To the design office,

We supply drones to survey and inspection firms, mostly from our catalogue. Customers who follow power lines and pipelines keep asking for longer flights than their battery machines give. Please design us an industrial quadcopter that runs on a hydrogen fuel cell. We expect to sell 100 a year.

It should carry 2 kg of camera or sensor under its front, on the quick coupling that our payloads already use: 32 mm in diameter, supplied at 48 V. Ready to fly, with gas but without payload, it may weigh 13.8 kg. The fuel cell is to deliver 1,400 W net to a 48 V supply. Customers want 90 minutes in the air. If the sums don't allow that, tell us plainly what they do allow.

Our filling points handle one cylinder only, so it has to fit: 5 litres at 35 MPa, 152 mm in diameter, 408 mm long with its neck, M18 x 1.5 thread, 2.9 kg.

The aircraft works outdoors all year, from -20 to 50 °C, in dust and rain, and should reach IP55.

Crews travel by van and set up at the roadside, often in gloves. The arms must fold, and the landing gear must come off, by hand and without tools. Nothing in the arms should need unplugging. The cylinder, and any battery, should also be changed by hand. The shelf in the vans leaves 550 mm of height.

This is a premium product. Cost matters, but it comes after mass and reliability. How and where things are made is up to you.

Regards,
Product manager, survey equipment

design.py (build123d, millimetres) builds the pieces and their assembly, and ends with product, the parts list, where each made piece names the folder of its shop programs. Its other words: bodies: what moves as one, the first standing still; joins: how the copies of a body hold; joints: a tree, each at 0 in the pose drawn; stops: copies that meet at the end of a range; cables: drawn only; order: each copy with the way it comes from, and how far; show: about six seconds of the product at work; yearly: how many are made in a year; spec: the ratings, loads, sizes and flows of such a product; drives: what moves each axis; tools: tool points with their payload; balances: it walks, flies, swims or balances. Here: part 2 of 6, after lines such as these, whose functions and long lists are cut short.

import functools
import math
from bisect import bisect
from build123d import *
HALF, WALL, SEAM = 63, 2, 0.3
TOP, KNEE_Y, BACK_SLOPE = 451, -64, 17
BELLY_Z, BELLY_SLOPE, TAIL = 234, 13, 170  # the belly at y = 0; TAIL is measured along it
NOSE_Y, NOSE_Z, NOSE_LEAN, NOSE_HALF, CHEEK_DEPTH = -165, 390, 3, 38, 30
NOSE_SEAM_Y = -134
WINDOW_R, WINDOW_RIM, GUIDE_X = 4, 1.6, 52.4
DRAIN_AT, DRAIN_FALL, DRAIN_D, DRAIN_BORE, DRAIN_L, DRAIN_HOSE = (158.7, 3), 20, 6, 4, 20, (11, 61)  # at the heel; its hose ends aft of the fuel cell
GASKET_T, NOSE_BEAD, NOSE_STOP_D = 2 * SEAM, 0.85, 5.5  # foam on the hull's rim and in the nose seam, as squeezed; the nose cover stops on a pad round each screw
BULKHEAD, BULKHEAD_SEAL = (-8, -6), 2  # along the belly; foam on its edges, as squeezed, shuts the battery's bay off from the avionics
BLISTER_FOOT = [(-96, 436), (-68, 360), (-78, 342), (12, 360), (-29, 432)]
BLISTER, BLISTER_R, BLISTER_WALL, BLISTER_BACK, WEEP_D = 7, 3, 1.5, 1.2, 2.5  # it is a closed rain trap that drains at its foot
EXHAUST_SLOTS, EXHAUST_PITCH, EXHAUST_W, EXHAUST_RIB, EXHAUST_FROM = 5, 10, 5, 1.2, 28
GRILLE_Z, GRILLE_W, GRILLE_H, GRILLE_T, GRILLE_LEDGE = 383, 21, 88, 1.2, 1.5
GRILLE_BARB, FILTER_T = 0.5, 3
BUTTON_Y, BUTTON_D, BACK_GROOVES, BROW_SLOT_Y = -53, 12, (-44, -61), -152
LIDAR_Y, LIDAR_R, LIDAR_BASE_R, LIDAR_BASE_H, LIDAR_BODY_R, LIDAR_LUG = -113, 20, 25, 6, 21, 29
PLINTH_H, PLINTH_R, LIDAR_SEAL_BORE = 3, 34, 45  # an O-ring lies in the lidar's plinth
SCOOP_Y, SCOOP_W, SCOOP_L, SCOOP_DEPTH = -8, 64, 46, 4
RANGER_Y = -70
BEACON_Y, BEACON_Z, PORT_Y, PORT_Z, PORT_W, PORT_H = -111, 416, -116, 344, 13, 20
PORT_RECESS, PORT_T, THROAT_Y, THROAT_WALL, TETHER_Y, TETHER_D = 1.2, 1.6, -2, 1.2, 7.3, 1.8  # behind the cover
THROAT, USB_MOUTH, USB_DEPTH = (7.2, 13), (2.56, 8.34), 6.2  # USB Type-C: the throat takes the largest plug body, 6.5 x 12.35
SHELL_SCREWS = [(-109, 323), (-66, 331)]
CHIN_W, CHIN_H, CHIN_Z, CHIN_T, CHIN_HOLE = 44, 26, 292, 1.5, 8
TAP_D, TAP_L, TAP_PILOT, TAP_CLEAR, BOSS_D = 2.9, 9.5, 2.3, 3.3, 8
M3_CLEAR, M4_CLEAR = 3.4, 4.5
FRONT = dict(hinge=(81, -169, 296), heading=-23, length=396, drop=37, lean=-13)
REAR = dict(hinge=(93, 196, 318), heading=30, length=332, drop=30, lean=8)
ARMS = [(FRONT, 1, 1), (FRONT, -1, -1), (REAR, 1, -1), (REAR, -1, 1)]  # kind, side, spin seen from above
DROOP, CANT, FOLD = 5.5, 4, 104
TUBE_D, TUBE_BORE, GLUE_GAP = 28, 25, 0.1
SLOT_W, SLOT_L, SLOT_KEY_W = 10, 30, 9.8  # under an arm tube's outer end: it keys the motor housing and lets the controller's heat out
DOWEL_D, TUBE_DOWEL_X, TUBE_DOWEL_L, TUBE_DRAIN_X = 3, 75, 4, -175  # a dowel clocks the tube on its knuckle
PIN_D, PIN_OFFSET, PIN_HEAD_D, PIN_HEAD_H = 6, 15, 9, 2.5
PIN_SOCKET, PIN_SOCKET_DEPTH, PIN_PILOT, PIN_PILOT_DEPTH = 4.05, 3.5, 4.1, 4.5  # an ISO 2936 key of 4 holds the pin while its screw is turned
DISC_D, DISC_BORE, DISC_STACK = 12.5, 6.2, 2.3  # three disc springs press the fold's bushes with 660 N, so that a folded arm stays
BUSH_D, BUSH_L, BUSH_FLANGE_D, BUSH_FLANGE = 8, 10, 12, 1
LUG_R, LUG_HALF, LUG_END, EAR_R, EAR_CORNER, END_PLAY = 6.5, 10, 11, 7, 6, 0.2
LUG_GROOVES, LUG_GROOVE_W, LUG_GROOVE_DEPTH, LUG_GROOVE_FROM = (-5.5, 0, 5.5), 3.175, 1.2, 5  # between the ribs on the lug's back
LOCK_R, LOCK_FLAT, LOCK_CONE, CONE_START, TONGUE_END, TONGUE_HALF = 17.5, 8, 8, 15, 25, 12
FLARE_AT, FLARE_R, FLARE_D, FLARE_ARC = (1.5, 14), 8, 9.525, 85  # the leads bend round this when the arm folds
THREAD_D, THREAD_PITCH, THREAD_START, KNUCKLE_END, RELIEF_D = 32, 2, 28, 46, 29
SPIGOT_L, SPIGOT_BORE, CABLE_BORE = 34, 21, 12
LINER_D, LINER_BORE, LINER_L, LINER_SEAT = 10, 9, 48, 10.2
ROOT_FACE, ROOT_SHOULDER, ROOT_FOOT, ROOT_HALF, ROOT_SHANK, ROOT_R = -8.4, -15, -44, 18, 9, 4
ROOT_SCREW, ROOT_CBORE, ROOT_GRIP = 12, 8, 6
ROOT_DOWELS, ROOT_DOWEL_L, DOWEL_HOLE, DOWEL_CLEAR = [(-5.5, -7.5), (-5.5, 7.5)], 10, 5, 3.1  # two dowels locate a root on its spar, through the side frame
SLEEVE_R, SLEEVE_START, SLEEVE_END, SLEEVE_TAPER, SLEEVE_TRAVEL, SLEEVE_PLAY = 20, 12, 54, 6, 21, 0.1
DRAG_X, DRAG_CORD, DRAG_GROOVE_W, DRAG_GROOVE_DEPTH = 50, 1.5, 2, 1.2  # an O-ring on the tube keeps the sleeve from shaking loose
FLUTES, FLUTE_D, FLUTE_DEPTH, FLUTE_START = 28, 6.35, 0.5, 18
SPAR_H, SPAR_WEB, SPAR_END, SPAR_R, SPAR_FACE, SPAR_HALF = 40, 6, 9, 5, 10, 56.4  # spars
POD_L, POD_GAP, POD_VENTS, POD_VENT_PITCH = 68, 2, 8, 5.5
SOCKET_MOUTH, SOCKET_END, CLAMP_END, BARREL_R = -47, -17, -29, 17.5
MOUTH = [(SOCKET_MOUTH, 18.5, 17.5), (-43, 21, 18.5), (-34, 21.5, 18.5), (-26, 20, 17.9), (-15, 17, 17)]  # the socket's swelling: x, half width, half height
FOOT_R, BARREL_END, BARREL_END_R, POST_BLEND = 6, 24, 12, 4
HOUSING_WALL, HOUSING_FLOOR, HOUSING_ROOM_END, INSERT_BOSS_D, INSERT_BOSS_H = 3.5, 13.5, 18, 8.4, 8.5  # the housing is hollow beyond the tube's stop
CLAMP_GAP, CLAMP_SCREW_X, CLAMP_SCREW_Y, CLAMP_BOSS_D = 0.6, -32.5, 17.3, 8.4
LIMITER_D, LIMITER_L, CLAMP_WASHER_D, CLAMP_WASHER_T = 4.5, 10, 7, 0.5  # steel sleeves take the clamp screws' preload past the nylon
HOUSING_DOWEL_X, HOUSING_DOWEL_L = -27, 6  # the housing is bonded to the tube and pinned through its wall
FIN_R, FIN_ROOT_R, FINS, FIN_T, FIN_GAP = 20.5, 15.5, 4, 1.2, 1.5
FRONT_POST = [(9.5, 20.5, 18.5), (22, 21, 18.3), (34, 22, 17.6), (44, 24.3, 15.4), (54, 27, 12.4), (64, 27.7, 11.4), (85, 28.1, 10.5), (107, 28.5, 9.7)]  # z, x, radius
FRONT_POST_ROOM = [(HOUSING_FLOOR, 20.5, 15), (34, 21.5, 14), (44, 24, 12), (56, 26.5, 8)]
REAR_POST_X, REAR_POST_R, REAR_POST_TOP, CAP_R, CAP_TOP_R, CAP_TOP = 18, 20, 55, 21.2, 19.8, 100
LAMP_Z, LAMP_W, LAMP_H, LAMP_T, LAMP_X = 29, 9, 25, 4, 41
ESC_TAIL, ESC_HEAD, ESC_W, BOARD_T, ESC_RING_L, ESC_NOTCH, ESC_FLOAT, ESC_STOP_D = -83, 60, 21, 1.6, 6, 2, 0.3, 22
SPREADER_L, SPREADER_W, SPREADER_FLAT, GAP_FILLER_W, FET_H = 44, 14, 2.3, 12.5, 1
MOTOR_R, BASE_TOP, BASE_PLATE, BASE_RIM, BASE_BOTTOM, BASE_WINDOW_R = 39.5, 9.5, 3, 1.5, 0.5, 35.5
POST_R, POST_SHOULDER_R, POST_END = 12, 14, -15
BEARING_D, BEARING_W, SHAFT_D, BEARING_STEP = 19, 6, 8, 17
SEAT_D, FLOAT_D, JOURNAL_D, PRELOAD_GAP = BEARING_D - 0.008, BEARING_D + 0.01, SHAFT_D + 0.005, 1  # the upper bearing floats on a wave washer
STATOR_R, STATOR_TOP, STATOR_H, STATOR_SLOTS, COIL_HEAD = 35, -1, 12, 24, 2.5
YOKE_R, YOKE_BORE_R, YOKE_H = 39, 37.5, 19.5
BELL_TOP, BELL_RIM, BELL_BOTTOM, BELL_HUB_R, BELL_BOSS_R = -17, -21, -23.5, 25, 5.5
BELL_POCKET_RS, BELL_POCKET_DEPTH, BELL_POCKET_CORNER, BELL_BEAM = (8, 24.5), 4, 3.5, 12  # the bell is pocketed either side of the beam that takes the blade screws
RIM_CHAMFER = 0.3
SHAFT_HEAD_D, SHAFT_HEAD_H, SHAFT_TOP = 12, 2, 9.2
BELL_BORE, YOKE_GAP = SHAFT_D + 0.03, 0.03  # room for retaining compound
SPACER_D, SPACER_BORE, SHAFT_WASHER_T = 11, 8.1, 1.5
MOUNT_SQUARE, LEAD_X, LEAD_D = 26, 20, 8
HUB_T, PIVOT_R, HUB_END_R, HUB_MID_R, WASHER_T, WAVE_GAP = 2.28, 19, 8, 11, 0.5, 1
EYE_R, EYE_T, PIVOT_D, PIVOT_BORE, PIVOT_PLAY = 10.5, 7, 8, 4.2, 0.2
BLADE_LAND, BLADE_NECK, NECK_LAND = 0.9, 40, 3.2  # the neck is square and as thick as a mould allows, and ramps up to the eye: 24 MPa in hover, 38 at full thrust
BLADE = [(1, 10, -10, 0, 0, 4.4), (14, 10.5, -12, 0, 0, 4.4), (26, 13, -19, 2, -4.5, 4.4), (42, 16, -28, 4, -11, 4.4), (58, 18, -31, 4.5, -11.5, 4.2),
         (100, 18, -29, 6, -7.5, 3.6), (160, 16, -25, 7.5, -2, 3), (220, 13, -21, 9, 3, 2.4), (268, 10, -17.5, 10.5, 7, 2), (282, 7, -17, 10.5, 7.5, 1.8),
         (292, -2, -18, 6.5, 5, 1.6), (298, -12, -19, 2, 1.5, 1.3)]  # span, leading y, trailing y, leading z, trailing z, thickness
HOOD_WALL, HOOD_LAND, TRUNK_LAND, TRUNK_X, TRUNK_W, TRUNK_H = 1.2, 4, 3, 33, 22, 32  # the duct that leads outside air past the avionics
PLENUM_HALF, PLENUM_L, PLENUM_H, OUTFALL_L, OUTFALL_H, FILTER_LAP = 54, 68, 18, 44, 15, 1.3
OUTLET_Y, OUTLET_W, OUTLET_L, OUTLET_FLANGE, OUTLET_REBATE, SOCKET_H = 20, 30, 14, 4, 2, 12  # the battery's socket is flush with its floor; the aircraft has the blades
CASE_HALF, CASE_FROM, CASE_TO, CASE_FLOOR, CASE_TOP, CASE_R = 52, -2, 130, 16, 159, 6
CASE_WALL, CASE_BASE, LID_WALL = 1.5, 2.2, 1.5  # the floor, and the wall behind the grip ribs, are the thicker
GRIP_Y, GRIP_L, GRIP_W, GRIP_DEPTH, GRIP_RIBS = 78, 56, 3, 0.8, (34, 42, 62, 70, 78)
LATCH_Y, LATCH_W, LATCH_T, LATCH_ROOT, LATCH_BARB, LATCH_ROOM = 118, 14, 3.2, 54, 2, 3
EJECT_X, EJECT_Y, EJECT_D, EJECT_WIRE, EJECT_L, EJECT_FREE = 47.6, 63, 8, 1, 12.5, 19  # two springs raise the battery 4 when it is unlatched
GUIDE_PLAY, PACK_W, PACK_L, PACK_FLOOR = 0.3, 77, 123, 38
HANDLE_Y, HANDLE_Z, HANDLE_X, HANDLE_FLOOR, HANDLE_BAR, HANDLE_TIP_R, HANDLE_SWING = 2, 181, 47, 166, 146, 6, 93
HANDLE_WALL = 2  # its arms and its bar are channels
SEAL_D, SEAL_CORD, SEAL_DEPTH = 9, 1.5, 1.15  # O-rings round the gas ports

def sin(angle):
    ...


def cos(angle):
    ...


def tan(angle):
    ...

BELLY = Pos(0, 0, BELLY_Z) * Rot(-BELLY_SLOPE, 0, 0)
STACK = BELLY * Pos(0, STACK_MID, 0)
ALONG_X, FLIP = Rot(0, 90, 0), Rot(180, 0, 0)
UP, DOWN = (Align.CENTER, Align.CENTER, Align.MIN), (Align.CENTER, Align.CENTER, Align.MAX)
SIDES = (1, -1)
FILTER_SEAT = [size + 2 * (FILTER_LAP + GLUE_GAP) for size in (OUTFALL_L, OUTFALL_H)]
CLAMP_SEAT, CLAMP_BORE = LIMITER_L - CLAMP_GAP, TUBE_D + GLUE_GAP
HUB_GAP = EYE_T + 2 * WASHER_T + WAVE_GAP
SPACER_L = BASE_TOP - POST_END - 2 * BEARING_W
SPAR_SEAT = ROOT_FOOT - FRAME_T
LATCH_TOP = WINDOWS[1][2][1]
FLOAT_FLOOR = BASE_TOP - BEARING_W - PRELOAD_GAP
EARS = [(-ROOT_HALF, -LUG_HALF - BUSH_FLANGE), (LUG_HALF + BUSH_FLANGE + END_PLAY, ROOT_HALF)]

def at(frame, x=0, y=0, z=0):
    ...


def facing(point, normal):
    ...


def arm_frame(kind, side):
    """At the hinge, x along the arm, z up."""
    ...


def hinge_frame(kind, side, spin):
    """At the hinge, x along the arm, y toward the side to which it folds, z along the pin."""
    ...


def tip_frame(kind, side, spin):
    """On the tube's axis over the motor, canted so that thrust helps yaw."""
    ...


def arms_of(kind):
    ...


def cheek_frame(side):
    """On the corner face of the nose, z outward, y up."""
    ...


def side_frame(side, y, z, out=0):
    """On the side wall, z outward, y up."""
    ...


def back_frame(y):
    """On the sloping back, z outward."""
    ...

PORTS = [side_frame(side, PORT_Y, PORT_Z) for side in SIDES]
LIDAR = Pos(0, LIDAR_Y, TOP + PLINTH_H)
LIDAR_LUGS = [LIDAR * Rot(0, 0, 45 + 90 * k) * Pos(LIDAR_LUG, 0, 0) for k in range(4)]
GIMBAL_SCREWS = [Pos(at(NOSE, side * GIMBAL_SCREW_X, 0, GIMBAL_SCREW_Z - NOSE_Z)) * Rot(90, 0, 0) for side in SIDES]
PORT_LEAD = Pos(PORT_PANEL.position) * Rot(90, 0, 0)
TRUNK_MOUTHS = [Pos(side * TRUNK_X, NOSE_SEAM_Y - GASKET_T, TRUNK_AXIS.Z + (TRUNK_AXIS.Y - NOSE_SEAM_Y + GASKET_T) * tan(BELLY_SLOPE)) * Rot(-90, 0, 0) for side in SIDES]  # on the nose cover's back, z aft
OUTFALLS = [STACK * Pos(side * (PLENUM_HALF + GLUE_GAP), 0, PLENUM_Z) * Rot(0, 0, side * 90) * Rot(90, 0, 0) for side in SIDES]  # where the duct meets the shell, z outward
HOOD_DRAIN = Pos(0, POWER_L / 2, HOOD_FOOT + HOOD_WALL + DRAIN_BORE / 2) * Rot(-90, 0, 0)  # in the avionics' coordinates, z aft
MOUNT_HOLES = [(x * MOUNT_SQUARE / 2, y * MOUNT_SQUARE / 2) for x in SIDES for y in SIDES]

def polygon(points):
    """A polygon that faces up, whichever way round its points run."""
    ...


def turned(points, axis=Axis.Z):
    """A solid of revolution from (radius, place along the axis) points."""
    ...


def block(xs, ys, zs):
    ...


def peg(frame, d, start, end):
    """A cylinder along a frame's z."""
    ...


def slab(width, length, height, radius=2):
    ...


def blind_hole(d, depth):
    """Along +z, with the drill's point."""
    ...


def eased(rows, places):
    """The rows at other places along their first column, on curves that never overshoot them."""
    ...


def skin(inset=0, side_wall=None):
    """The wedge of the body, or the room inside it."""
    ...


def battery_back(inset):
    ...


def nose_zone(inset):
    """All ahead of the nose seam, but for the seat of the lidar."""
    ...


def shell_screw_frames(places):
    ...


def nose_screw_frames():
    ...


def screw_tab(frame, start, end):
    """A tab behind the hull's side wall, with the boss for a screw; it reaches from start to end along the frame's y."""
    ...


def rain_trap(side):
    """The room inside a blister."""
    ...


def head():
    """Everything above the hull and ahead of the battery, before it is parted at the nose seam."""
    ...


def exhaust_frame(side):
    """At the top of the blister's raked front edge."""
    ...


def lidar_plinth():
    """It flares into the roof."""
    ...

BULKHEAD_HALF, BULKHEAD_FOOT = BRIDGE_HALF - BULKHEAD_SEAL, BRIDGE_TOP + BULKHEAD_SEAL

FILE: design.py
def make_upper_shell():
    with BuildPart() as part:
        add(head())
        add(nose_zone(0), mode=Mode.SUBTRACT)
        add([screw_tab(frame, -6, 18) for frame in shell_screw_frames(SHELL_SCREWS)])
        add(BELLY * block((-BULKHEAD_HALF, BULKHEAD_HALF), BULKHEAD, (BULKHEAD_FOOT, 125)) - battery_back(0))  # bulkhead of the battery bay, with its guides
        with BuildSketch(*[Plane(BELLY * Pos(side * 40, CASE_FROM, 0) * Location(Plane.YZ)) for side in SIDES]) as guides:
            add(polygon([(-5, 50), (-GUIDE_PLAY, 50), (-GUIDE_PLAY, 112), (-4, 121), (-5, 121)]))
        extrude(guides.sketch, 1.25, both=True)
        add(peg(STACK * HOOD_DRAIN, DRAIN_BORE + 2 * (HOOD_WALL + GLUE_GAP), 0, 40), mode=Mode.SUBTRACT)
        add(peg(back_frame(BUTTON_Y), BUTTON_D + 2 * GLUE_GAP, -4, 1), mode=Mode.SUBTRACT)
        add([block((-42, 42), (y - 0.4, y + 0.4), (TOP - 20, TOP)) - skin(0.5) for y in BACK_GROOVES], mode=Mode.SUBTRACT)
        for frame in PORTS:  # a ledge for the cover, a throat for its plug and the socket, and a hole for its tether
            add([frame * Pos(0, 0, -5) * slab(PORT_W + 4, PORT_H + 4, 4, 3), frame * Pos(0, THROAT_Y, -10) * slab(THROAT[0] + 2 * THROAT_WALL, THROAT[1] + 2 * THROAT_WALL, 6, 3)])
            add([frame * Pos(0, 0, -PORT_RECESS) * slab(PORT_W + 0.4, PORT_H + 0.4, 4, 2.2), frame * Pos(0, THROAT_Y, -11) * slab(*THROAT, 11),
                 peg(frame * Pos(0, TETHER_Y, 0), TETHER_D + 0.4, -6, 0), frame * block((-3, 3), (-PORT_H / 2 - 2, 0), (-PORT_RECESS, 1))], mode=Mode.SUBTRACT)
        add([lidar_plinth(), *(peg(frame, BOSS_D - 1, -9, 0) for frame in LIDAR_LUGS)])
        add([peg(LIDAR, 2 * LIDAR_BODY_R + 0.4, -20, 5), LIDAR * Pos(0, 0, -SEAL_DEPTH) * tube(LIDAR_SEAL_BORE + 2 * DRAG_GROOVE_W, LIDAR_SEAL_BORE, 2)], mode=Mode.SUBTRACT)
        add([peg(frame, TAP_PILOT, -7, 1) for frame in LIDAR_LUGS], mode=Mode.SUBTRACT)
        add([peg(frame, TAP_PILOT, 1 - TAP_L, 1) for frame in nose_screw_frames()], mode=Mode.SUBTRACT)
        with BuildSketch(Plane.XY.offset(TOP + 2)) as ranger:
            with Locations((0, RANGER_Y)):
                RectangleRounded(28.2, 10.2, 3.1)
        extrude(ranger.sketch, -8, mode=Mode.SUBTRACT)
        for side, outfall in zip(SIDES, OUTFALLS):  # the air leaves the duct through a filter, high up in the rain trap, and the trap through the slots
            add(peg(side_frame(side, BEACON_Y, BEACON_Z), 7.2, -4, 4), mode=Mode.SUBTRACT)
            add(outfall * slab(*(size + 2 * HOOD_WALL for size in FILTER_SEAT), HALF - WALL - PLENUM_HALF + 0.5))
            add([rain_trap(side), outfall * slab(*FILTER_SEAT, FILTER_T, 1), outfall * slab(OUTFALL_L, OUTFALL_H, HALF - PLENUM_HALF + 1)], mode=Mode.SUBTRACT)
            with Locations(exhaust_frame(side)):
                with Locations(*[(0, 1, -EXHAUST_FROM - k * EXHAUST_PITCH) for k in range(EXHAUST_SLOTS)]):
                    Box(EXHAUST_W, 12, EXHAUST_PITCH - EXHAUST_RIB, mode=Mode.SUBTRACT)
            add(peg(facing((side * (HALF + WEEP_D / 2 - 0.5), BLISTER_FOOT[2][0] + 6, BLISTER_FOOT[2][1]), (0, 0.4, 1)), WEEP_D, 1, 12), mode=Mode.SUBTRACT)
    return part.part


def grille_frames():
    return [cheek_frame(side) * Pos(-side * 2, GRILLE_Z - NOSE_Z, 0) for side in SIDES]


def trunk_mouth(grow=0):
    """The bore of one of the duct's trunks, where the nose seam crosses it."""
    with BuildSketch() as outline:
        Rectangle(TRUNK_W - 2 * HOOD_WALL + 2 * grow, (TRUNK_H - 2 * HOOD_WALL) / cos(BELLY_SLOPE) + 2 * grow)
    return outline.sketch


def inlet_box(side, grow):
    """The room behind a grille, in which rain falls out of the air"""
    inner = TRUNK_X - TRUNK_W / 2 + HOOD_WALL - TRUNK_LAND
    return block(sorted((side * (inner - grow), side * HALF)), (NOSE_Y - 10, NOSE_SEAM_Y - GASKET_T - HOOD_WALL + grow), (GRILLE_Z - GRILLE_H / 2 - 2 * grow, GRILLE_Z + GRILLE_H / 2 - 0.5 + grow))


def nose_stops():
    return [peg(frame, NOSE_STOP_D, 0, 2 * GASKET_T) for frame in nose_screw_frames()]


def nose_gasket():
    """Laid on the shell's edge as a bead, which runs round the screws' pads; at its free height."""
    return (head() & nose_zone(0)) - nose_zone(NOSE_BEAD) - nose_stops()


def make_nose_cover():
    with BuildPart() as part:
        add(head())
        add(nose_zone(GASKET_T), mode=Mode.INTERSECT)
        add(nose_stops())
        add([(inlet_box(side, HOOD_WALL) - inlet_box(side, 0)) & skin(WALL / 2) for side in SIDES])
        for frame in TRUNK_MOUTHS:
            extrude(Plane(frame) * trunk_mouth(), -2 * HOOD_WALL, mode=Mode.SUBTRACT)
        add([peg(frame * Pos(-side * 6, -GRILLE_H / 2 - 0.8, 0) * Rot(25, 0, 0), WEEP_D, -8, 1) for frame, side in zip(grille_frames(), SIDES)], mode=Mode.SUBTRACT)  # each box drains under its grille
        for frame in grille_frames():
            with BuildSketch(Plane(frame)) as seat:
                RectangleRounded(GRILLE_W + 2 * GLUE_GAP, GRILLE_H + 2 * GLUE_GAP, 4)
            extrude(seat.sketch, GRILLE_T, both=True, mode=Mode.SUBTRACT)
            with BuildSketch(Plane(frame)) as inlet:
                RectangleRounded(GRILLE_W - 2 * GRILLE_LEDGE, GRILLE_H - 2 * GRILLE_LEDGE, 2.5)
            extrude(inlet.sketch, -4, mode=Mode.SUBTRACT)
        with Locations(*[frame * Pos(side * (GRILLE_W / 2 + 1.8), 0, 0) for frame, side in zip(grille_frames(), SIDES)]):  # notch for prising the grille out
            Box(3.5, 9, 2 * GRILLE_T + 0.2, mode=Mode.SUBTRACT)
        with BuildSketch(Plane((0, BROW_SLOT_Y, TOP))) as slot:
            SlotOverall(24, 4)
        extrude(slot.sketch, -0.8, mode=Mode.SUBTRACT)
        for frame in nose_screw_frames():
            add([peg(frame, TAP_CLEAR, -1, 4), peg(frame, 6, 2, 14)], mode=Mode.SUBTRACT)
    return part.part


def make_grille():
    """Air inlet at a corner of the nose: two fields of slots either side of a bar. It bows to snap in by a hook at each end."""
    with BuildPart() as part:
        with BuildSketch():
            RectangleRounded(GRILLE_W, GRILLE_H, 3.9)
            with Locations((0, -GRILLE_H / 4 + 0.3), (0, GRILLE_H / 4 - 0.3)):
                with GridLocations(0, 2.8, 1, 14):
                    Rectangle(GRILLE_W - 4, 1.6, mode=Mode.SUBTRACT)
        extrude(amount=-GRILLE_T)
        edge = GRILLE_H / 2 - GRILLE_LEDGE - GLUE_GAP
        with BuildSketch(Plane.YZ) as hooks:
            for side in SIDES:
                add(polygon([(side * (edge + y), z) for y, z in ((-1, -1), (0, -1), (0, -WALL), (GRILLE_BARB + GLUE_GAP, -WALL), (0, -WALL - 2), (-1, -WALL - 2))]))
        extrude(hooks.sketch, 4, both=True)
        Box(GRILLE_W - 4, 2.4, 0.6, mode=Mode.SUBTRACT)
    return part.part


# ======== Battery
HANDLE = BELLY * Pos(0, HANDLE_Y, HANDLE_Z)


def handle_zone(grow):
    """The U along the battery's top edges and round its tail that the handle takes."""
    with BuildPart() as part:
        with BuildSketch(Plane.YZ) as side:
            with Locations((HANDLE_Y, HANDLE_Z)):
                Circle(HANDLE_TIP_R)
            toe = (HANDLE_Y - HANDLE_TIP_R * cos(45), HANDLE_Z - HANDLE_TIP_R * sin(45))
            add(polygon([toe, (toe[0] + toe[1] - HANDLE_FLOOR, HANDLE_FLOOR), (TAIL + 10, HANDLE_FLOOR), (TAIL + 10, HANDLE_Z + HANDLE_TIP_R), (HANDLE_Y, HANDLE_Z + HANDLE_TIP_R)]))
            if grow:
                offset(amount=grow, kind=Kind.INTERSECTION)
                add(polygon([(HANDLE_Y - HANDLE_TIP_R - grow, HANDLE_Z), (TAIL, HANDLE_Z), (TAIL, HANDLE_Z + 20), (HANDLE_Y - HANDLE_TIP_R - grow, HANDLE_Z + 20)]))
        extrude(side.sketch, HALF + 5, both=True)
        with BuildSketch() as inside:
            with Locations((0, HANDLE_BAR - grow - 100)):
                RectangleRounded(2 * (HANDLE_X - grow), 200, 12 - grow)
        extrude(inside.sketch, 250, mode=Mode.SUBTRACT)
    return BELLY * part.part


def handle_pin_frames():
    return [HANDLE * Pos(side * (HANDLE_X - 9), 0, 0) * Rot(0, side * 90, 0) for side in SIDES]


def case_outline(grow=0):
    with BuildSketch() as outline:
        with Locations((0, (CASE_FROM + CASE_TO) / 2)):
            RectangleRounded(2 * (CASE_HALF + grow), CASE_TO - CASE_FROM + 2 * grow, CASE_R + grow)
    return outline.sketch


def scoop(grow):
    """The bevelled hollow in the lid, behind the button."""
    with BuildPart() as part:
        for z, inset in ((0.5, -0.5), (-SCOOP_DEPTH - grow, SCOOP_DEPTH + grow)):
            with BuildSketch(Plane(back_frame(SCOOP_Y)).offset(z)):
                RectangleRounded(SCOOP_W + 3 * grow - 2 * inset, SCOOP_L + 3 * grow - 2 * inset, 8 + 1.5 * grow - inset)
        loft(ruled=True)
    return part.part


def make_battery_lid():
    """The back of the body is the top of the battery."""
    with BuildPart() as part:
        add(skin())
        add(battery_back(2 * SEAM), mode=Mode.INTERSECT)
        add((skin(LID_WALL) & battery_back(2 * SEAM + LID_WALL)) - handle_zone(SEAM + LID_WALL), mode=Mode.SUBTRACT)
        add([peg(frame, 9, -2, 8) for frame in handle_pin_frames()])
        add(handle_zone(SEAM), mode=Mode.SUBTRACT)
        extrude(Plane(BELLY).offset(CASE_FLOOR) * case_outline(GLUE_GAP), CASE_TOP - CASE_FLOOR, mode=Mode.SUBTRACT)
        add([peg(frame, 3 + GLUE_GAP, 0, 12) for frame in handle_pin_frames()], mode=Mode.SUBTRACT)
        add(scoop(LID_WALL) & skin(LID_WALL / 2) & battery_back(2 * SEAM + LID_WALL / 2))
        add(scoop(0), mode=Mode.SUBTRACT)
    return part.part


def make_battery_handle():
    with BuildPart() as part:
        add(skin())
        add(handle_zone(0), mode=Mode.INTERSECT)
        add([peg(frame, 3.3, 0, 40) for frame in handle_pin_frames()], mode=Mode.SUBTRACT)
        add([skin(HANDLE_WALL) & BELLY * block(sorted((side * (HANDLE_X + HANDLE_WALL), side * HALF)), (HANDLE_Y + 20, HANDLE_BAR - 12), (HANDLE_FLOOR - 1, HANDLE_Z + 20)) for side in SIDES], mode=Mode.SUBTRACT)
        add(skin(HANDLE_WALL) & BELLY * block((-HALF, HALF), (HANDLE_BAR + HANDLE_WALL, TAIL), (HANDLE_FLOOR - 1, HANDLE_Z + 20)), mode=Mode.SUBTRACT)
    return part.part


def make_battery_case():
    """Each latch is a tongue of the wall, in front of a closed pocket that keeps rain from the cells."""
    inner, back = CASE_HALF - LATCH_T, CASE_HALF - LATCH_T - LATCH_ROOM
    with BuildPart() as part:
        extrude(Plane.XY.offset(CASE_FLOOR) * case_outline(), CASE_TOP - CASE_FLOOR)
        extrude(Plane.XY.offset(CASE_FLOOR + CASE_BASE) * case_outline(-CASE_WALL), CASE_TOP, mode=Mode.SUBTRACT)
        for side in SIDES:
            xs = lambda a, b: sorted((side * a, side * b))
            ys = lambda grow: (LATCH_Y - LATCH_W / 2 - grow, LATCH_Y + LATCH_W / 2 + grow)
            add(block(xs(CASE_HALF - CASE_BASE, CASE_HALF), (GRIP_Y - GRIP_L / 2 - 2, LATCH_Y), (GRIP_RIBS[0] - GRIP_W, GRIP_RIBS[-1] + GRIP_W)))
            with Locations(*[(side * CASE_HALF, GRIP_Y, z) for z in GRIP_RIBS]):
                Box(2 * GRIP_DEPTH, GRIP_L, GRIP_W, mode=Mode.SUBTRACT)
            add(block(xs(back - CASE_WALL, CASE_HALF), (ys(3)[0], CASE_TO), (LATCH_ROOT - CASE_WALL, LATCH_TOP + 1 + CASE_WALL)) & extrude(case_outline(), CASE_TOP, mode=Mode.PRIVATE))
            add(block(xs(back, CASE_HALF + 1), ys(1), (LATCH_ROOT, LATCH_TOP + 1)) - block(xs(inner, CASE_HALF + 1), ys(0), (LATCH_ROOT, LATCH_TOP)), mode=Mode.SUBTRACT)
            with BuildSketch(Plane.XZ.offset(-LATCH_Y)) as barb:
                root, tip = side * (CASE_HALF - 1), side * (GUIDE_X + LATCH_BARB)
                add(polygon([(root, LATCH_TOP), (tip, LATCH_TOP), (tip, LATCH_TOP - 1.5), (root, LATCH_TOP - 12)]))
            extrude(barb.sketch, LATCH_W / 2, both=True)
        with Locations((0, OUTLET_Y, CASE_FLOOR)):  # the socket's flange lies in a rebate, which takes the push of the blades
            Box(OUTLET_W + 2 * (OUTLET_FLANGE + CASE_BASE), OUTLET_L + 2 * (OUTLET_FLANGE + CASE_BASE), OUTLET_REBATE + 3, align=UP)
            Box(OUTLET_W + 2 * (OUTLET_FLANGE + GLUE_GAP), OUTLET_L + 2 * (OUTLET_FLANGE + GLUE_GAP), OUTLET_REBATE, align=UP, mode=Mode.SUBTRACT)
            Box(OUTLET_W + 2 * GLUE_GAP, OUTLET_L + 2 * GLUE_GAP, SOCKET_H, align=UP, mode=Mode.SUBTRACT)
        middle = (CASE_FROM + CASE_TO) / 2
        with BuildSketch(Plane.XY.offset(CASE_FLOOR + 1)) as ribs:  # the cells' holders stand on these ribs and are bonded between them
            with Locations((0, middle - 24), (0, middle + 36)):
                Rectangle(2 * CASE_HALF - 2, CASE_WALL)
            with Locations((PACK_W / 2 - 3, middle), (3 - PACK_W / 2, middle)):
                Rectangle(CASE_WALL, CASE_TO - CASE_FROM - 2)
        extrude(ribs.sketch, CASE_TOP - CASE_FLOOR - 12)
        with BuildSketch(Plane((0, middle, PACK_FLOOR))) as room:
            Rectangle(PACK_W + 2 * GLUE_GAP, PACK_L + 2 * GLUE_GAP)
        extrude(room.sketch, CASE_TOP, mode=Mode.SUBTRACT)
    return part.part


def make_eject_spring():
    with BuildPart() as part:
        add(turned([(EJECT_D / 2 - EJECT_WIRE, 0), (EJECT_D / 2, 0), (EJECT_D / 2, EJECT_L), (EJECT_D / 2 - EJECT_WIRE, EJECT_L)]))
    return part.part


# ======== Arms
def root_shank():
    with BuildSketch() as outline:
        RectangleRounded(2 * ROOT_SHANK, 2 * ROOT_HALF, ROOT_R)
    return outline.sketch


def root_head():
    with BuildSketch() as outline:
        add(polygon([(-ROOT_HALF, -ROOT_HALF), (PIN_OFFSET + EAR_R, -ROOT_HALF), (PIN_OFFSET + EAR_R, ROOT_HALF), (-ROOT_HALF, ROOT_HALF)]))
        fillet(outline.vertices().group_by(Axis.X)[0], 2 * ROOT_R)
    return outline.sketch


def cone_r(x):
    """The radius of the lock's cone."""
    return LOCK_R - (x - CONE_START) * tan(LOCK_CONE)


def make_arm_root():
    """Fixed half of the fold: two ears for the pin, and a tongue that stops the arm and that the sleeve clamps."""
    pin = Pos(0, PIN_OFFSET, 0)
    with BuildPart() as part:
        extrude(Plane.YZ.offset(ROOT_FOOT) * root_shank(), ROOT_SHOULDER - ROOT_FOOT)
        extrude(Plane.YZ.offset(ROOT_SHOULDER) * root_head(), ROOT_FACE - ROOT_SHOULDER)
        for low, high in EARS:
            with BuildSketch(Plane.XY.offset(low)) as ear:
                with Locations((EAR_R, PIN_OFFSET)):
                    Rectangle(EAR_R - ROOT_FACE, 2 * EAR_R, align=(Align.MAX, Align.CENTER))
                fillet(ear.vertices().group_by(Axis.X)[-1], EAR_CORNER)
            extrude(ear.sketch, high - low)
        tongue = turned([(0, ROOT_FACE), (LOCK_R, ROOT_FACE), (LOCK_R, CONE_START), (cone_r(TONGUE_END), TONGUE_END), (0, TONGUE_END)], Axis.X)
        add(tongue & block((-50, 50), (-50, -LOCK_FLAT), (-TONGUE_HALF, TONGUE_HALF)))
        add([peg(pin, PIN_D, *EARS[0]), peg(pin, PIN_HEAD_D, *EARS[1]), peg(ALONG_X, CABLE_BORE, ROOT_FOOT, ROOT_FACE)], mode=Mode.SUBTRACT)
        for z in (-ROOT_SCREW, ROOT_SCREW):
            add([peg(Pos(0, 0, z) * ALONG_X, M4_CLEAR, ROOT_FOOT, ROOT_FACE), peg(Pos(0, 0, z) * ALONG_X, ROOT_CBORE, ROOT_FOOT + ROOT_GRIP, ROOT_FACE)], mode=Mode.SUBTRACT)
        add([Pos(ROOT_FOOT, y, z) * ALONG_X * blind_hole(DOWEL_D + 0.03, DOWEL_HOLE) for y, z in ROOT_DOWELS], mode=Mode.SUBTRACT)
    return part.part

def lug_outline():
    with BuildSketch() as outline:
        with BuildLine():
            reach = PIN_OFFSET + LOCK_FLAT
            spread = math.degrees(math.asin(LUG_R / reach))
            touch = (-LUG_R * cos(spread), PIN_OFFSET - LUG_R * sin(spread))
            Polyline(touch, (0, -LOCK_FLAT), (LUG_END, -LOCK_FLAT), (LUG_END, PIN_OFFSET + LUG_R), (0, PIN_OFFSET + LUG_R))
            ThreePointArc((0, PIN_OFFSET + LUG_R), (-LUG_R, PIN_OFFSET), touch)
        make_face()
    return outline.sketch


KNUCKLE_PLAY, RELIEF_START = 0.05, TONGUE_END - 0.5  # the knuckle's cone lies under the tongue's, so that the sleeve bears on the tongue first
KNUCKLE_PROFILE = [(LOCK_R - KNUCKLE_PLAY, LUG_END), (LOCK_R - KNUCKLE_PLAY, CONE_START), (cone_r(RELIEF_START) - KNUCKLE_PLAY, RELIEF_START),
                   (RELIEF_D / 2, RELIEF_START), (RELIEF_D / 2, THREAD_START), (THREAD_D / 2, THREAD_START),
                   (THREAD_D / 2, KNUCKLE_END - 1.3), (THREAD_D / 2 - 1.3, KNUCKLE_END), (TUBE_BORE / 2 - GLUE_GAP, KNUCKLE_END),
                   (TUBE_BORE / 2 - GLUE_GAP, KNUCKLE_END + SPIGOT_L - 0.6), (TUBE_BORE / 2 - GLUE_GAP - 0.6, KNUCKLE_END + SPIGOT_L)]
KNUCKLE_BORE_END = THREAD_START + 4


def dowel_turn(kind):
    """From the tube's slot to its dowel hole."""
    return 0 if kind is FRONT else 90


def tube_dowel(kind, side, spin):
    """On the tube's surface, z outward. Each arm has a hole of its own in the knuckle, which sets the cant of its motor."""
    return tip_frame(kind, side, spin) * Pos(TUBE_DOWEL_X - kind["length"], 0, 0) * Rot(180 + dowel_turn(kind), 0, 0) * Pos(0, 0, TUBE_D / 2)


KNUCKLE_DOWELS = [hinge_frame(*arm).inverse() * tube_dowel(*arm) * FLIP for arm in ARMS]


def make_arm_knuckle():
    """Moving half of the fold: the lug for the pin, the M32 x 2 thread for the sleeve, the spigot for the tube."""
    end = KNUCKLE_END + SPIGOT_L
    with BuildPart() as part:
        add(turned([(0, LUG_END), *KNUCKLE_PROFILE, (0, end)], Axis.X))
        extrude(lug_outline(), LUG_HALF, both=True)
        add(block((-10, TONGUE_END + 1), (-30, -LOCK_FLAT), (-30, 30)), mode=Mode.SUBTRACT)
        with BuildSketch(Plane.XZ.offset(-PIN_OFFSET - LUG_R)) as grooves:
            with Locations(*[(LUG_END, z) for z in LUG_GROOVES]):
                SlotCenterToCenter(2 * (LUG_END - LUG_GROOVE_FROM), LUG_GROOVE_W)
        extrude(grooves.sketch, LUG_GROOVE_DEPTH, mode=Mode.SUBTRACT)
        cone = (SPIGOT_BORE - CABLE_BORE) / 2 / tan(59)
        add(turned([(0, -10), (CABLE_BORE / 2, -10), (CABLE_BORE / 2, KNUCKLE_BORE_END - cone), (SPIGOT_BORE / 2, KNUCKLE_BORE_END), (SPIGOT_BORE / 2, end), (0, end)], Axis.X), mode=Mode.SUBTRACT)
        with BuildSketch(Plane.YZ.offset(FLARE_AT[0])) as flare:
            with Locations((FLARE_AT[1] - FLARE_R - FLARE_D / 2, 0)):
                Circle(FLARE_D / 2)
        revolve(flare.sketch, Axis((*FLARE_AT, 0), (0, 0, -1)), FLARE_ARC, mode=Mode.SUBTRACT)
        add([peg(Pos(0, PIN_OFFSET, 0), BUSH_D, -LUG_HALF, LUG_HALF), *(peg(frame, DOWEL_D, 0, TUBE_DOWEL_L + 1) for frame in KNUCKLE_DOWELS)], mode=Mode.SUBTRACT)
    return part.part


SLEEVE_BORE = [(LOCK_R + SLEEVE_PLAY + 0.5, SLEEVE_START), (LOCK_R + SLEEVE_PLAY, SLEEVE_START + 0.5), (LOCK_R + SLEEVE_PLAY, CONE_START - SLEEVE_PLAY / tan(LOCK_CONE)),
               (THREAD_D / 2, CONE_START + (LOCK_R - THREAD_D / 2) / tan(LOCK_CONE)), (THREAD_D / 2, KNUCKLE_END - 3), (THREAD_D / 2 + 0.2, KNUCKLE_END - 3),
               (THREAD_D / 2 + 0.2, KNUCKLE_END + 1), (TUBE_D / 2 + 0.25, KNUCKLE_END + 1), (TUBE_D / 2 + 0.25, SLEEVE_END)]
DRAG_GROOVE_D = TUBE_D + 2 * DRAG_GROOVE_DEPTH
SLEEVE_SKIN = [(SLEEVE_R - 3.5, SLEEVE_END), (SLEEVE_R, SLEEVE_END - SLEEVE_TAPER), (SLEEVE_R, SLEEVE_START + 0.6), (SLEEVE_R - 0.6, SLEEVE_START)]


def make_lock_sleeve():
    """Screws up the knuckle until its slender cone wedges the middle of the root's tongue against the knuckle's flat."""
    with BuildPart() as part:
        add(turned([*SLEEVE_BORE, *SLEEVE_SKIN], Axis.X))
        add(peg(Pos(DRAG_X, 0, 0) * ALONG_X, DRAG_GROOVE_D, -DRAG_GROOVE_W / 2, DRAG_GROOVE_W / 2), mode=Mode.SUBTRACT)
        with BuildSketch(Plane.YZ.offset(FLUTE_START)) as flutes:
            with PolarLocations(SLEEVE_R - FLUTE_DEPTH + FLUTE_D / 2, FLUTES):
                Circle(FLUTE_D / 2)
        extrude(flutes.sketch, SLEEVE_END, mode=Mode.SUBTRACT)
    return part.part


PIN_SEAT, PIN_PLAY, PIN_TAP = LUG_HALF + BUSH_FLANGE, 0.03, 8.5
PIN_L, PIN_TOP = PIN_SEAT + ROOT_HALF + DISC_STACK, ROOT_HALF - PIN_SEAT + PIN_HEAD_H


def make_hinge_pin():
    """Its head runs through one ear and draws the knuckle against the other; z = 0 under the head."""
    r, head = (PIN_D - PIN_PLAY) / 2, (PIN_HEAD_D - PIN_PLAY) / 2
    with BuildPart() as part:
        add(turned([(0, PIN_TOP), (head - 0.8, PIN_TOP), (head, PIN_TOP - 0.8), (head, 0.3), (head - 0.3, 0), (r, 0), (r, 0.3 - PIN_L), (r - 0.3, -PIN_L),
                    (2, -PIN_L), (2, PIN_TAP - PIN_L), (1.65, PIN_TAP - PIN_L), (1.65, PIN_TAP + 2 - PIN_L), (0, PIN_TAP + 3 - PIN_L)]))
        add(Pos(0, 0, PIN_TOP) * FLIP * blind_hole(PIN_PILOT, PIN_PILOT_DEPTH), mode=Mode.SUBTRACT)
        with BuildSketch(Plane.XY.offset(PIN_TOP)) as socket:
            RegularPolygon(PIN_SOCKET / 2, 6, major_radius=False)
        extrude(socket.sketch, -PIN_SOCKET_DEPTH, mode=Mode.SUBTRACT)
    return part.part


def spar_frame(kind):
    _, y, z = at(arm_frame(kind, 1), ROOT_FOOT)
    return Pos(0, y, z)


def spar_ends(kind):
    """The frames of the two end faces in the spar's own coordinates, x along the arm."""
    return [spar_frame(kind).inverse() * hinge_frame(*arm) * Pos(SPAR_SEAT, 0, 0) for arm in arms_of(kind)]


def spar_back(kind):
    """y of the web's outer face in the spar's own coordinates."""
    return math.copysign(SPAR_FACE + 1, kind["heading"])


def spar_outline(kind):
    """Seen from above: a web with an end wall square to each arm, with stock for the sloping end faces."""
    seat, out, back = spar_ends(kind)[0].position, math.copysign(1, kind["heading"]), spar_back(kind)
    u, v = Vector(cos(kind["heading"]), sin(kind["heading"])), Vector(abs(sin(kind["heading"])), -out * cos(kind["heading"]))

    def on_end(along, y=None):
        start = Vector(seat.X, seat.Y) + u * along
        return tuple(start + v * (SPAR_FACE + 1 if y is None else (y - start.Y) / v.Y))[:2]

    right = [on_end(2.5, back), on_end(2.5), on_end(-SPAR_END), on_end(-SPAR_END, back - out * SPAR_WEB)]
    with BuildSketch() as outline:
        add(polygon([*right, *((-x, y) for x, y in right[::-1])]))
        fillet([outline.vertices().sort_by_distance((side * right[3][0], right[3][1], 0))[0] for side in SIDES], SPAR_R)
        Rectangle(2 * SPAR_HALF, 100, mode=Mode.INTERSECT)
    return outline.sketch


def web_holes(kind):
    """Frames on the outer face of the front spar's web, with z outward: the gimbal's screws, then the payload's lead."""
    centre = spar_frame(kind).position
    return [Pos(frame.position.X, spar_back(kind), frame.position.Z - centre.Z) * Rot(90, 0, 0) for frame in (*GIMBAL_SCREWS, PORT_LEAD) if kind is FRONT]


WEB_DS = (3, 3, CHIN_HOLE)


def spar(kind):
    with BuildPart() as part:
        extrude(spar_outline(kind), SPAR_H / 2, both=True)
        for end in spar_ends(kind):
            add(end * block((0, 20), (-40, 40), (-40, 40)), mode=Mode.SUBTRACT)
            add(peg(end * ALONG_X, LINER_SEAT, -SPAR_END - 3, 1), mode=Mode.SUBTRACT)
            add([peg(end * Pos(0, 0, z) * ALONG_X, 4, -SPAR_END - 3, 1) for z in (-ROOT_SCREW, ROOT_SCREW)], mode=Mode.SUBTRACT)
            add([end * Pos(0, y, z) * Rot(0, -90, 0) * blind_hole(DOWEL_D, DOWEL_HOLE) for y, z in ROOT_DOWELS], mode=Mode.SUBTRACT)
        for frame, d in zip(web_holes(kind), WEB_DS):
            add(peg(frame, d, -SPAR_WEB - 2, 0), mode=Mode.SUBTRACT)
    return part.part


def make_front_spar():
    """Carries the bending from one front arm to the other, and the gimbal"""
    return spar(FRONT)


def make_rear_spar():
    """Carries the bending from one rear arm to the other"""
    return spar(REAR)


def make_arm_pod():
    """Fairing on a front arm, whose vents let air at the tube over the motor controller; x = 0 at its outer end."""
    def section(top, half, inset=0):
        with BuildSketch() as outline:
            Circle(BARREL_R - inset)
            add(polygon([(-BARREL_R + inset, 0), (BARREL_R - inset, 0), (half - inset, top - 8), (half - 7 - inset / 2, top - inset), (7 - half + inset / 2, top - inset), (inset - half, top - 8)]))
        return outline.sketch

    with BuildPart() as part:
        extrude(Plane.YZ * section(22, 19.5), -POD_L)
        add(turned([(0, 0), (BARREL_R - 0.5, 0), (BARREL_R + 10, -10), (BARREL_R + 10, 16 - POD_L), (BARREL_R - 1.5, -POD_L), (0, -POD_L)], Axis.X), mode=Mode.INTERSECT)
        extrude(Plane.YZ.offset(-10) * section(22, 19.5, 1.5), 26 - POD_L, mode=Mode.SUBTRACT)
        add(peg(ALONG_X, TUBE_D + 2 * GLUE_GAP, -POD_L, 0), mode=Mode.SUBTRACT)
        for side in SIDES:
            with Locations(*[Pos(-12 - k * POD_VENT_PITCH, side * 16, 18) * Rot(-side * 49, 0, 0) for k in range(POD_VENTS)]):
                Box(3.2, 6, 5, mode=Mode.SUBTRACT)
            with Locations(*[Pos(-12 - k * POD_VENT_PITCH, 0, 0) * Rot(-side * 112, 0, 0) * Pos(0, 0, BARREL_R) for k in range(POD_VENTS)]):
                Box(3.2, 1.6, 5, mode=Mode.SUBTRACT)
            with Locations(Pos(-POD_L / 2 + 3, side * BARREL_R, 0)):
                Box(POD_L - 26, 1, 0.8, mode=Mode.SUBTRACT)
    return part.part


def tube_axis(kind):
    """The tube's axis in the motor's coordinates."""
    return Pos(0, 0, kind["drop"]) * Rot(0, DROOP, 0)


CLAMP_SCREWS = [Pos(CLAMP_SCREW_X, side * CLAMP_SCREW_Y, 0) for side in SIDES]  # about the tube's axis
HOUSING_DOWEL = Pos(HOUSING_DOWEL_X, 0, BARREL_R - HOUSING_DOWEL_L)
LAMP = Pos(LAMP_X, 0, LAMP_Z) * Rot(0, 90, 0)


def housing_mouth():
    with BuildPart() as part:
        for x, half_width, half_height in MOUTH:
            with BuildSketch(Plane.YZ.offset(x)):
                Ellipse(half_width, half_height)
        loft()
    return part.part


def motor_housing(kind, post, post_rooms):
    """A socket for the tube, whose mouth the clamp cap closes from below, over a foot for the motor; the antenna's post stands at its outer end."""
    tip = tube_axis(kind)
    axis = Plane(tip * Location(Plane.YZ))
    with BuildPart() as part:
        with BuildSketch(axis.offset(CLAMP_END)) as barrel:
            Circle(BARREL_R)
            Rectangle(2 * BARREL_R, 50, align=(Align.CENTER, Align.MAX))
        extrude(barrel.sketch, BARREL_END - CLAMP_END)
        fillet(part.faces().sort_by(Axis(axis.origin, axis.z_dir))[0].edges(), FOOT_R)
        fillet(part.faces().sort_by(Axis(axis.origin, axis.z_dir))[-1].edges().sort_by(Axis.Z)[1:], BARREL_END_R)
        add(block((-60, 60), (-60, 60), (-60, BASE_TOP)), mode=Mode.SUBTRACT)
        add(post)
        fillet(part.edges(Select.NEW).filter_by(lambda edge: edge.center().Z > BASE_TOP + 1), POST_BLEND)
        add([tip * housing_mouth(), *(peg(tip * frame, CLAMP_BOSS_D, CLAMP_GAP, CLAMP_SEAT) for frame in CLAMP_SCREWS)])
        add(tip * block((SOCKET_MOUTH, CLAMP_END + 0.3), (-30, 30), (-30, CLAMP_GAP)), mode=Mode.SUBTRACT)
        with BuildSketch(Plane(LAMP)) as bezel:
            SlotOverall(LAMP_H + 4, LAMP_W + 4)
        extrude(bezel.sketch, -9)
        add(peg(Pos(0, 0, BASE_TOP + 3.2) * ALONG_X, 6, LAMP_X - 9, LAMP_X + 0.3))  # the boss under the lamp
        with BuildSketch(axis.offset(SOCKET_END + HOUSING_WALL)) as room:
            Circle(BARREL_R - HOUSING_WALL)
            Rectangle(2 * (BARREL_R - HOUSING_WALL), 50, align=(Align.CENTER, Align.MAX))
        barrel_room = extrude(room.sketch, HOUSING_ROOM_END - SOCKET_END - HOUSING_WALL, mode=Mode.PRIVATE) - block((-60, 60), (-60, 60), (-60, HOUSING_FLOOR))
        add([barrel_room, *post_rooms], mode=Mode.SUBTRACT)
        add([peg(Pos(x, y, BASE_TOP), INSERT_BOSS_D, 0, INSERT_BOSS_H) for x, y in MOUNT_HOLES])
        add([peg(Location(axis), TUBE_D + 2 * GLUE_GAP, SOCKET_MOUTH, SOCKET_END), peg(Location(axis), ESC_STOP_D, SOCKET_END, SOCKET_END + HOUSING_WALL)], mode=Mode.SUBTRACT)
        key = tip * block((SOCKET_END - ESC_RING_L, SOCKET_END), (-SLOT_KEY_W / 2, SLOT_KEY_W / 2), (-TUBE_D / 2 - 1, 0))  # lies in the tube's slot
        add(key - peg(Location(axis), TUBE_BORE + 0.4, SOCKET_MOUTH, 0))
        with BuildSketch(Plane.XY.offset(BASE_TOP)) as well:
            with Locations((9, 0)):
                SlotOverall(46, 17)
        extrude(well.sketch, HOUSING_FLOOR - BASE_TOP, mode=Mode.SUBTRACT)
        add(block((-5, 5), (-30, 30), (BASE_TOP, BASE_TOP + 1.5)), mode=Mode.SUBTRACT)  # the well drains to both sides
        add([cut for frame in CLAMP_SCREWS for cut in (peg(tip * frame, LIMITER_D + GLUE_GAP, 0, CLAMP_SEAT), peg(tip * frame, CLAMP_WASHER_D + 0.4, CLAMP_SEAT, 20))], mode=Mode.SUBTRACT)
        add(peg(tip * HOUSING_DOWEL, DOWEL_D + GLUE_GAP, 0, 2 * HOUSING_DOWEL_L), mode=Mode.SUBTRACT)
        add([peg(Pos(x, y, BASE_TOP), 4, 0, 6) for x, y in MOUNT_HOLES], mode=Mode.SUBTRACT)
        with BuildSketch(Plane(LAMP)) as seat:
            SlotOverall(LAMP_H + 2 * GLUE_GAP, LAMP_W + 2 * GLUE_GAP)
        extrude(seat.sketch, 1 - LAMP_T, mode=Mode.SUBTRACT)
        add(peg(LAMP, 4, -14, 0), mode=Mode.SUBTRACT)
    return part.part


FIN_GROOVES = [SOCKET_MOUTH + FIN_T + k * (FIN_T + FIN_GAP) for k in range(FINS)]


def make_clamp_cap():
    """Half a finned ring, bedded on tube and heat spreader and screwed solid to the housing's sleeves; it gives the controller's heat to the air that the propeller draws in."""
    with BuildPart() as part:
        add(peg(ALONG_X, 2 * FIN_R, SOCKET_MOUTH, CLAMP_END))
        add([peg(ALONG_X, 2 * FIN_R, x, x + FIN_GAP) for x in FIN_GROOVES], mode=Mode.SUBTRACT)
        add(peg(ALONG_X, 2 * FIN_ROOT_R, SOCKET_MOUTH, CLAMP_END))
        add([peg(ALONG_X, CLAMP_BORE, SOCKET_MOUTH, CLAMP_END), block((-60, 0), (-30, 30), (-CLAMP_GAP, 30))], mode=Mode.SUBTRACT)
        add([peg(frame, 3, -FIN_R, 0) for frame in CLAMP_SCREWS], mode=Mode.SUBTRACT)
    return part.part


def post_loft(rows):
    with BuildPart() as part:
        for z, x, radius in eased(rows, [k / 13 for k in range(14)]):
            with BuildSketch(Plane((x, 0, z))):
                Circle(radius)
        loft()
    return part.part


ANTENNA_D, ANTENNA_L, ANTENNA_TOP = 12, 46, 104


def make_front_motor_housing():
    with BuildPart() as post:
        add(post_loft(FRONT_POST))
        fillet(post.edges().sort_by(Axis.Z)[-1], 1.5)
    with BuildPart() as room:
        for z, x, radius in FRONT_POST_ROOM:
            with BuildSketch(Plane((x, 0, z))):
                Circle(radius)
        loft(ruled=True)
    return motor_housing(FRONT, post.part, [room.part, peg(Pos(FRONT_POST[-1][1] - 2.5, 0, 0), ANTENNA_D + 2 * GLUE_GAP, BASE_TOP, ANTENNA_TOP)])


def make_rear_motor_housing():
    post = turned([(0, BASE_TOP), (REAR_POST_R, BASE_TOP), (REAR_POST_R, REAR_POST_TOP - 8), (CAP_R, REAR_POST_TOP), (CAP_R - 2, REAR_POST_TOP), (CAP_R - 2, REAR_POST_TOP + 4), (0, REAR_POST_TOP + 4)])
    bore, ledge = REAR_POST_R - HOUSING_WALL, REAR_POST_R - 6  # the antenna stands on the ledge
    room = turned([(0, HOUSING_FLOOR), (bore, HOUSING_FLOOR), (bore, REAR_POST_TOP - 1), (ledge, REAR_POST_TOP + 1.5), (ledge, REAR_POST_TOP + 4), (0, REAR_POST_TOP + 4)])
    return motor_housing(REAR, Pos(REAR_POST_X, 0, 0) * post, [Pos(REAR_POST_X, 0, 0) * room])


def make_antenna_cap():
    height = CAP_TOP - REAR_POST_TOP
    with BuildPart() as part:
        add(turned([(CAP_R - 2 + GLUE_GAP, 0), (CAP_R, 0), (CAP_TOP_R, height), (0, height), (0, height - 1.6), (CAP_TOP_R - 1.6, height - 1.6), (CAP_R - 2 + GLUE_GAP, 5)]))
        fillet(part.faces().sort_by(Axis.Z)[-1].edges(), 1.5)
    return part.part


def make_board_ring():
    """Holds one end of a motor controller in the middle of the tube. Both are bonded to the board, and the motor housing shuts the outer one in"""
    with BuildPart() as part:
        add(turned([(ESC_W / 2 - 1, 0), (TUBE_BORE / 2 - GLUE_GAP, 0), (TUBE_BORE / 2 - GLUE_GAP, ESC_RING_L), (ESC_W / 2 - 1, ESC_RING_L)]))
        Box(ESC_W + 0.3, BOARD_T + 0.3, ESC_NOTCH, align=UP, mode=Mode.SUBTRACT)
    return part.part


SPREADER_R, RIB_R = TUBE_BORE / 2 - GLUE_GAP, TUBE_D / 2 - GLUE_GAP
SPREADER_FROM, RIB_FROM = CLAMP_END - SPREADER_L, SOCKET_END - SLOT_L + 0.2


def spreader_section():
    with BuildSketch() as section:
        Circle(RIB_R)
        Rectangle(SLOT_KEY_W, TUBE_D, mode=Mode.INTERSECT)
        Circle(SPREADER_R)
        Rectangle(SPREADER_W, TUBE_D, mode=Mode.INTERSECT)
        with Locations((0, -SPREADER_FLAT)):
            Rectangle(TUBE_D, TUBE_D, align=(Align.CENTER, Align.MIN), mode=Mode.SUBTRACT)
    return section.sketch


def make_heat_spreader():
    """Lies under a controller's bridge; its rib leads the heat through the tube's slot to the clamp cap"""
    with BuildPart() as part:
        extrude(Plane.YZ.offset(SPREADER_FROM) * spreader_section(), SPREADER_L)
        add(block((SPREADER_FROM, RIB_FROM), (-20, 20), (-20, -math.sqrt(SPREADER_R ** 2 - (SLOT_KEY_W / 2) ** 2))), mode=Mode.SUBTRACT)
    return part.part


# ======== Motors
def base_windows():
    with BuildSketch() as windows:
        Circle(BASE_WINDOW_R)
        Rectangle(2 * MOTOR_R, 2 * (BARREL_R + 5), mode=Mode.SUBTRACT)
        Rectangle(3, 2 * MOTOR_R, mode=Mode.SUBTRACT)
        fillet(windows.vertices(), 2.6)
    return windows.sketch


def make_motor_base():
    """Carries the stator outside its post and both bearings inside it; the lower one takes the thrust."""
    with BuildPart() as part:
        add(turned([(FLOAT_D / 2 + 0.3, BASE_TOP), (MOTOR_R - 1.5, BASE_TOP), (MOTOR_R, BASE_TOP - 1.5), (MOTOR_R, BASE_BOTTOM + RIM_CHAMFER), (MOTOR_R - RIM_CHAMFER, BASE_BOTTOM),
                    (MOTOR_R - BASE_RIM, BASE_BOTTOM), (MOTOR_R - BASE_RIM, BASE_TOP - BASE_PLATE), (POST_SHOULDER_R, BASE_TOP - BASE_PLATE), (POST_SHOULDER_R, STATOR_TOP), (POST_R, STATOR_TOP),
                    (POST_R, POST_END + 0.5), (POST_R - 0.5, POST_END), (SEAT_D / 2 + 0.3, POST_END), (SEAT_D / 2, POST_END + 0.3), (SEAT_D / 2, POST_END + BEARING_W),
                    (BEARING_STEP / 2, POST_END + BEARING_W), (BEARING_STEP / 2, FLOAT_FLOOR), (FLOAT_D / 2, FLOAT_FLOOR), (FLOAT_D / 2, BASE_TOP - 0.3)]))
        extrude(Plane.XY.offset(BASE_TOP) * base_windows(), -BASE_PLATE, mode=Mode.SUBTRACT)
        with Locations(Plane.XY.offset(BASE_TOP)):
            with Locations(*MOUNT_HOLES):
                Hole(M3_CLEAR / 2, BASE_PLATE)
            with Locations((LEAD_X, 0)):
                Hole(LEAD_D / 2, BASE_PLATE)
    return part.part


BELL_WINDOWS, BELL_WINDOW_R, BELL_WINDOW_W, BELL_WINDOW_ARC, BELL_HOLE_D = 6, 31, 8, 36, 9


def bell_window():
    with BuildSketch() as window:
        with BuildLine() as line:
            CenterArc((0, 0), BELL_WINDOW_R, -BELL_WINDOW_ARC / 2, BELL_WINDOW_ARC)
        SlotArc(line.edge(), BELL_WINDOW_W)
    return window.sketch


def bell_pockets():
    with BuildSketch() as pockets:
        Circle(BELL_POCKET_RS[1])
        Circle(BELL_POCKET_RS[0], mode=Mode.SUBTRACT)
        Rectangle(2 * YOKE_R, BELL_BEAM, mode=Mode.SUBTRACT)
        fillet(pockets.vertices().filter_by(lambda v: abs(v.X) > BELL_POCKET_RS[0]), BELL_POCKET_CORNER)
    return pockets.sketch


def make_motor_bell():
    """End of the rotor: it pumps cooling air through its windows and takes the two blade screws."""
    spigot = YOKE_BORE_R - YOKE_GAP
    with BuildPart() as part:
        add(turned([(BELL_BORE / 2, POST_END), (BELL_BOSS_R, POST_END), (BELL_BOSS_R, BELL_TOP), (spigot - 0.3, BELL_TOP), (spigot, BELL_TOP - 0.3), (spigot, -YOKE_H),
                    (YOKE_R, -YOKE_H), (YOKE_R, BELL_RIM + RIM_CHAMFER), (YOKE_R - RIM_CHAMFER, BELL_RIM), (BELL_HUB_R, BELL_BOTTOM), (BELL_BORE / 2 + 0.3, BELL_BOTTOM), (BELL_BORE / 2, BELL_BOTTOM + 0.3)]))
        extrude(Plane.XY.offset(BELL_TOP) * bell_pockets(), -BELL_POCKET_DEPTH, mode=Mode.SUBTRACT)
        with BuildSketch(Plane.XY.offset(BELL_TOP)):
            with PolarLocations(0, BELL_WINDOWS):
                add(bell_window())
            with Locations(*MOUNT_HOLES):  # the driver reaches the mounting screws through these
                Circle(BELL_HOLE_D / 2)
            with Locations((PIVOT_R, 0), (-PIVOT_R, 0)):
                Circle(2)
        extrude(amount=BELL_BOTTOM - BELL_TOP, mode=Mode.SUBTRACT)
    return part.part


def make_rotor_yoke():
    with BuildPart() as part:
        add(turned([(YOKE_BORE_R, 0), (YOKE_R, 0), (YOKE_R, -YOKE_H), (YOKE_BORE_R + 0.3, -YOKE_H), (YOKE_BORE_R, 0.3 - YOKE_H)]))
    return part.part


SHAFT_TAP = 10


def make_motor_shaft():
    """Its head centres the propeller hub. It ends short of the upper bearing's top, so that its screw clamps bell, inner rings and spacer."""
    r, foot = JOURNAL_D / 2, BELL_BOTTOM - SHAFT_HEAD_H
    with BuildPart() as part:
        add(turned([(0, foot), (SHAFT_HEAD_D / 2 - 0.4, foot), (SHAFT_HEAD_D / 2, foot + 0.4), (SHAFT_HEAD_D / 2, BELL_BOTTOM), (r, BELL_BOTTOM),
                    (r, SHAFT_TOP - 0.4), (r - 0.4, SHAFT_TOP), (2, SHAFT_TOP), (2, SHAFT_TOP - SHAFT_TAP), (1.65, SHAFT_TOP - SHAFT_TAP),
                    (1.65, SHAFT_TOP - SHAFT_TAP - 2.5), (0, SHAFT_TOP - SHAFT_TAP - 3.5)]))
    return part.part


def make_bearing_spacer():
    with BuildPart() as part:
        add(turned([(SPACER_BORE / 2, 0), (SPACER_D / 2, 0), (SPACER_D / 2, SPACER_L), (SPACER_BORE / 2, SPACER_L)]))
    return part.part


def make_shaft_washer():
    """Covers the whole face of the upper bearing's inner ring."""
    with BuildPart() as part:
        add(turned([(PIVOT_BORE / 2, 0), (SPACER_D / 2, 0), (SPACER_D / 2, SHAFT_WASHER_T), (PIVOT_BORE / 2, SHAFT_WASHER_T)]))
    return part.part


def hub_outline():
    spread = math.degrees(math.asin((HUB_MID_R - HUB_END_R) / PIVOT_R))
    with BuildSketch() as outline:
        Circle(HUB_MID_R)
        for side in SIDES:
            with Locations((side * PIVOT_R, 0)):
                Circle(HUB_END_R)
            add(polygon([(side * (x + r * sin(spread)), k * r * cos(spread)) for x, r, k in ((0, HUB_MID_R, 1), (PIVOT_R, HUB_END_R, 1), (PIVOT_R, HUB_END_R, -1), (0, HUB_MID_R, -1))]))
        Circle(SHAFT_HEAD_D / 2 + 0.1, mode=Mode.SUBTRACT)
        with Locations((PIVOT_R, 0), (-PIVOT_R, 0)):
            Circle(2.15, mode=Mode.SUBTRACT)
    return outline.sketch


def make_hub_plate():
    with BuildPart() as part:
        extrude(hub_outline(), HUB_T)
    return part.part


def make_blade_bush():
    with BuildPart() as part:
        add(turned([(PIVOT_BORE / 2, 0), (PIVOT_D / 2 - 0.3, 0), (PIVOT_D / 2, 0.3), (PIVOT_D / 2, HUB_GAP - 0.3), (PIVOT_D / 2 - 0.3, HUB_GAP), (PIVOT_BORE / 2, HUB_GAP)]))
    return part.part


def blade_rows():
    """Closer together at the root and the tip."""
    return eased(BLADE, [k / 27 - 0.7 * sin(360 * k / 27) / (2 * math.pi) for k in range(28)])


def blade_section(x, lead, trail, lead_z, trail_z, thick):
    """A flat-bottomed aerofoil with a land at both edges."""
    point = lambda s, rise: (x, lead + (trail - lead) * s, lead_z + (trail_z - lead_z) * s + rise)
    neck = max(0, 1 - (x / BLADE_NECK) ** 2) ** 2
    land = BLADE_LAND + (NECK_LAND - BLADE_LAND) * neck
    under = land / 2 + (thick - land) / 2 * neck
    crest = [point(s, land / 2 + (thick - under - land / 2) * f) for s, f in ((0, 0), (0.06, 0.5), (0.18, 0.87), (0.35, 1), (0.55, 0.88), (0.78, 0.5), (1, 0))]
    back = Edge.make_spline(crest, parameters=[0, 0.1, 0.22, 0.38, 0.57, 0.79, 1])
    return Wire([back, *Wire.make_polygon([crest[-1], point(1, -under), point(0, -under), crest[0]], close=False).edges()])
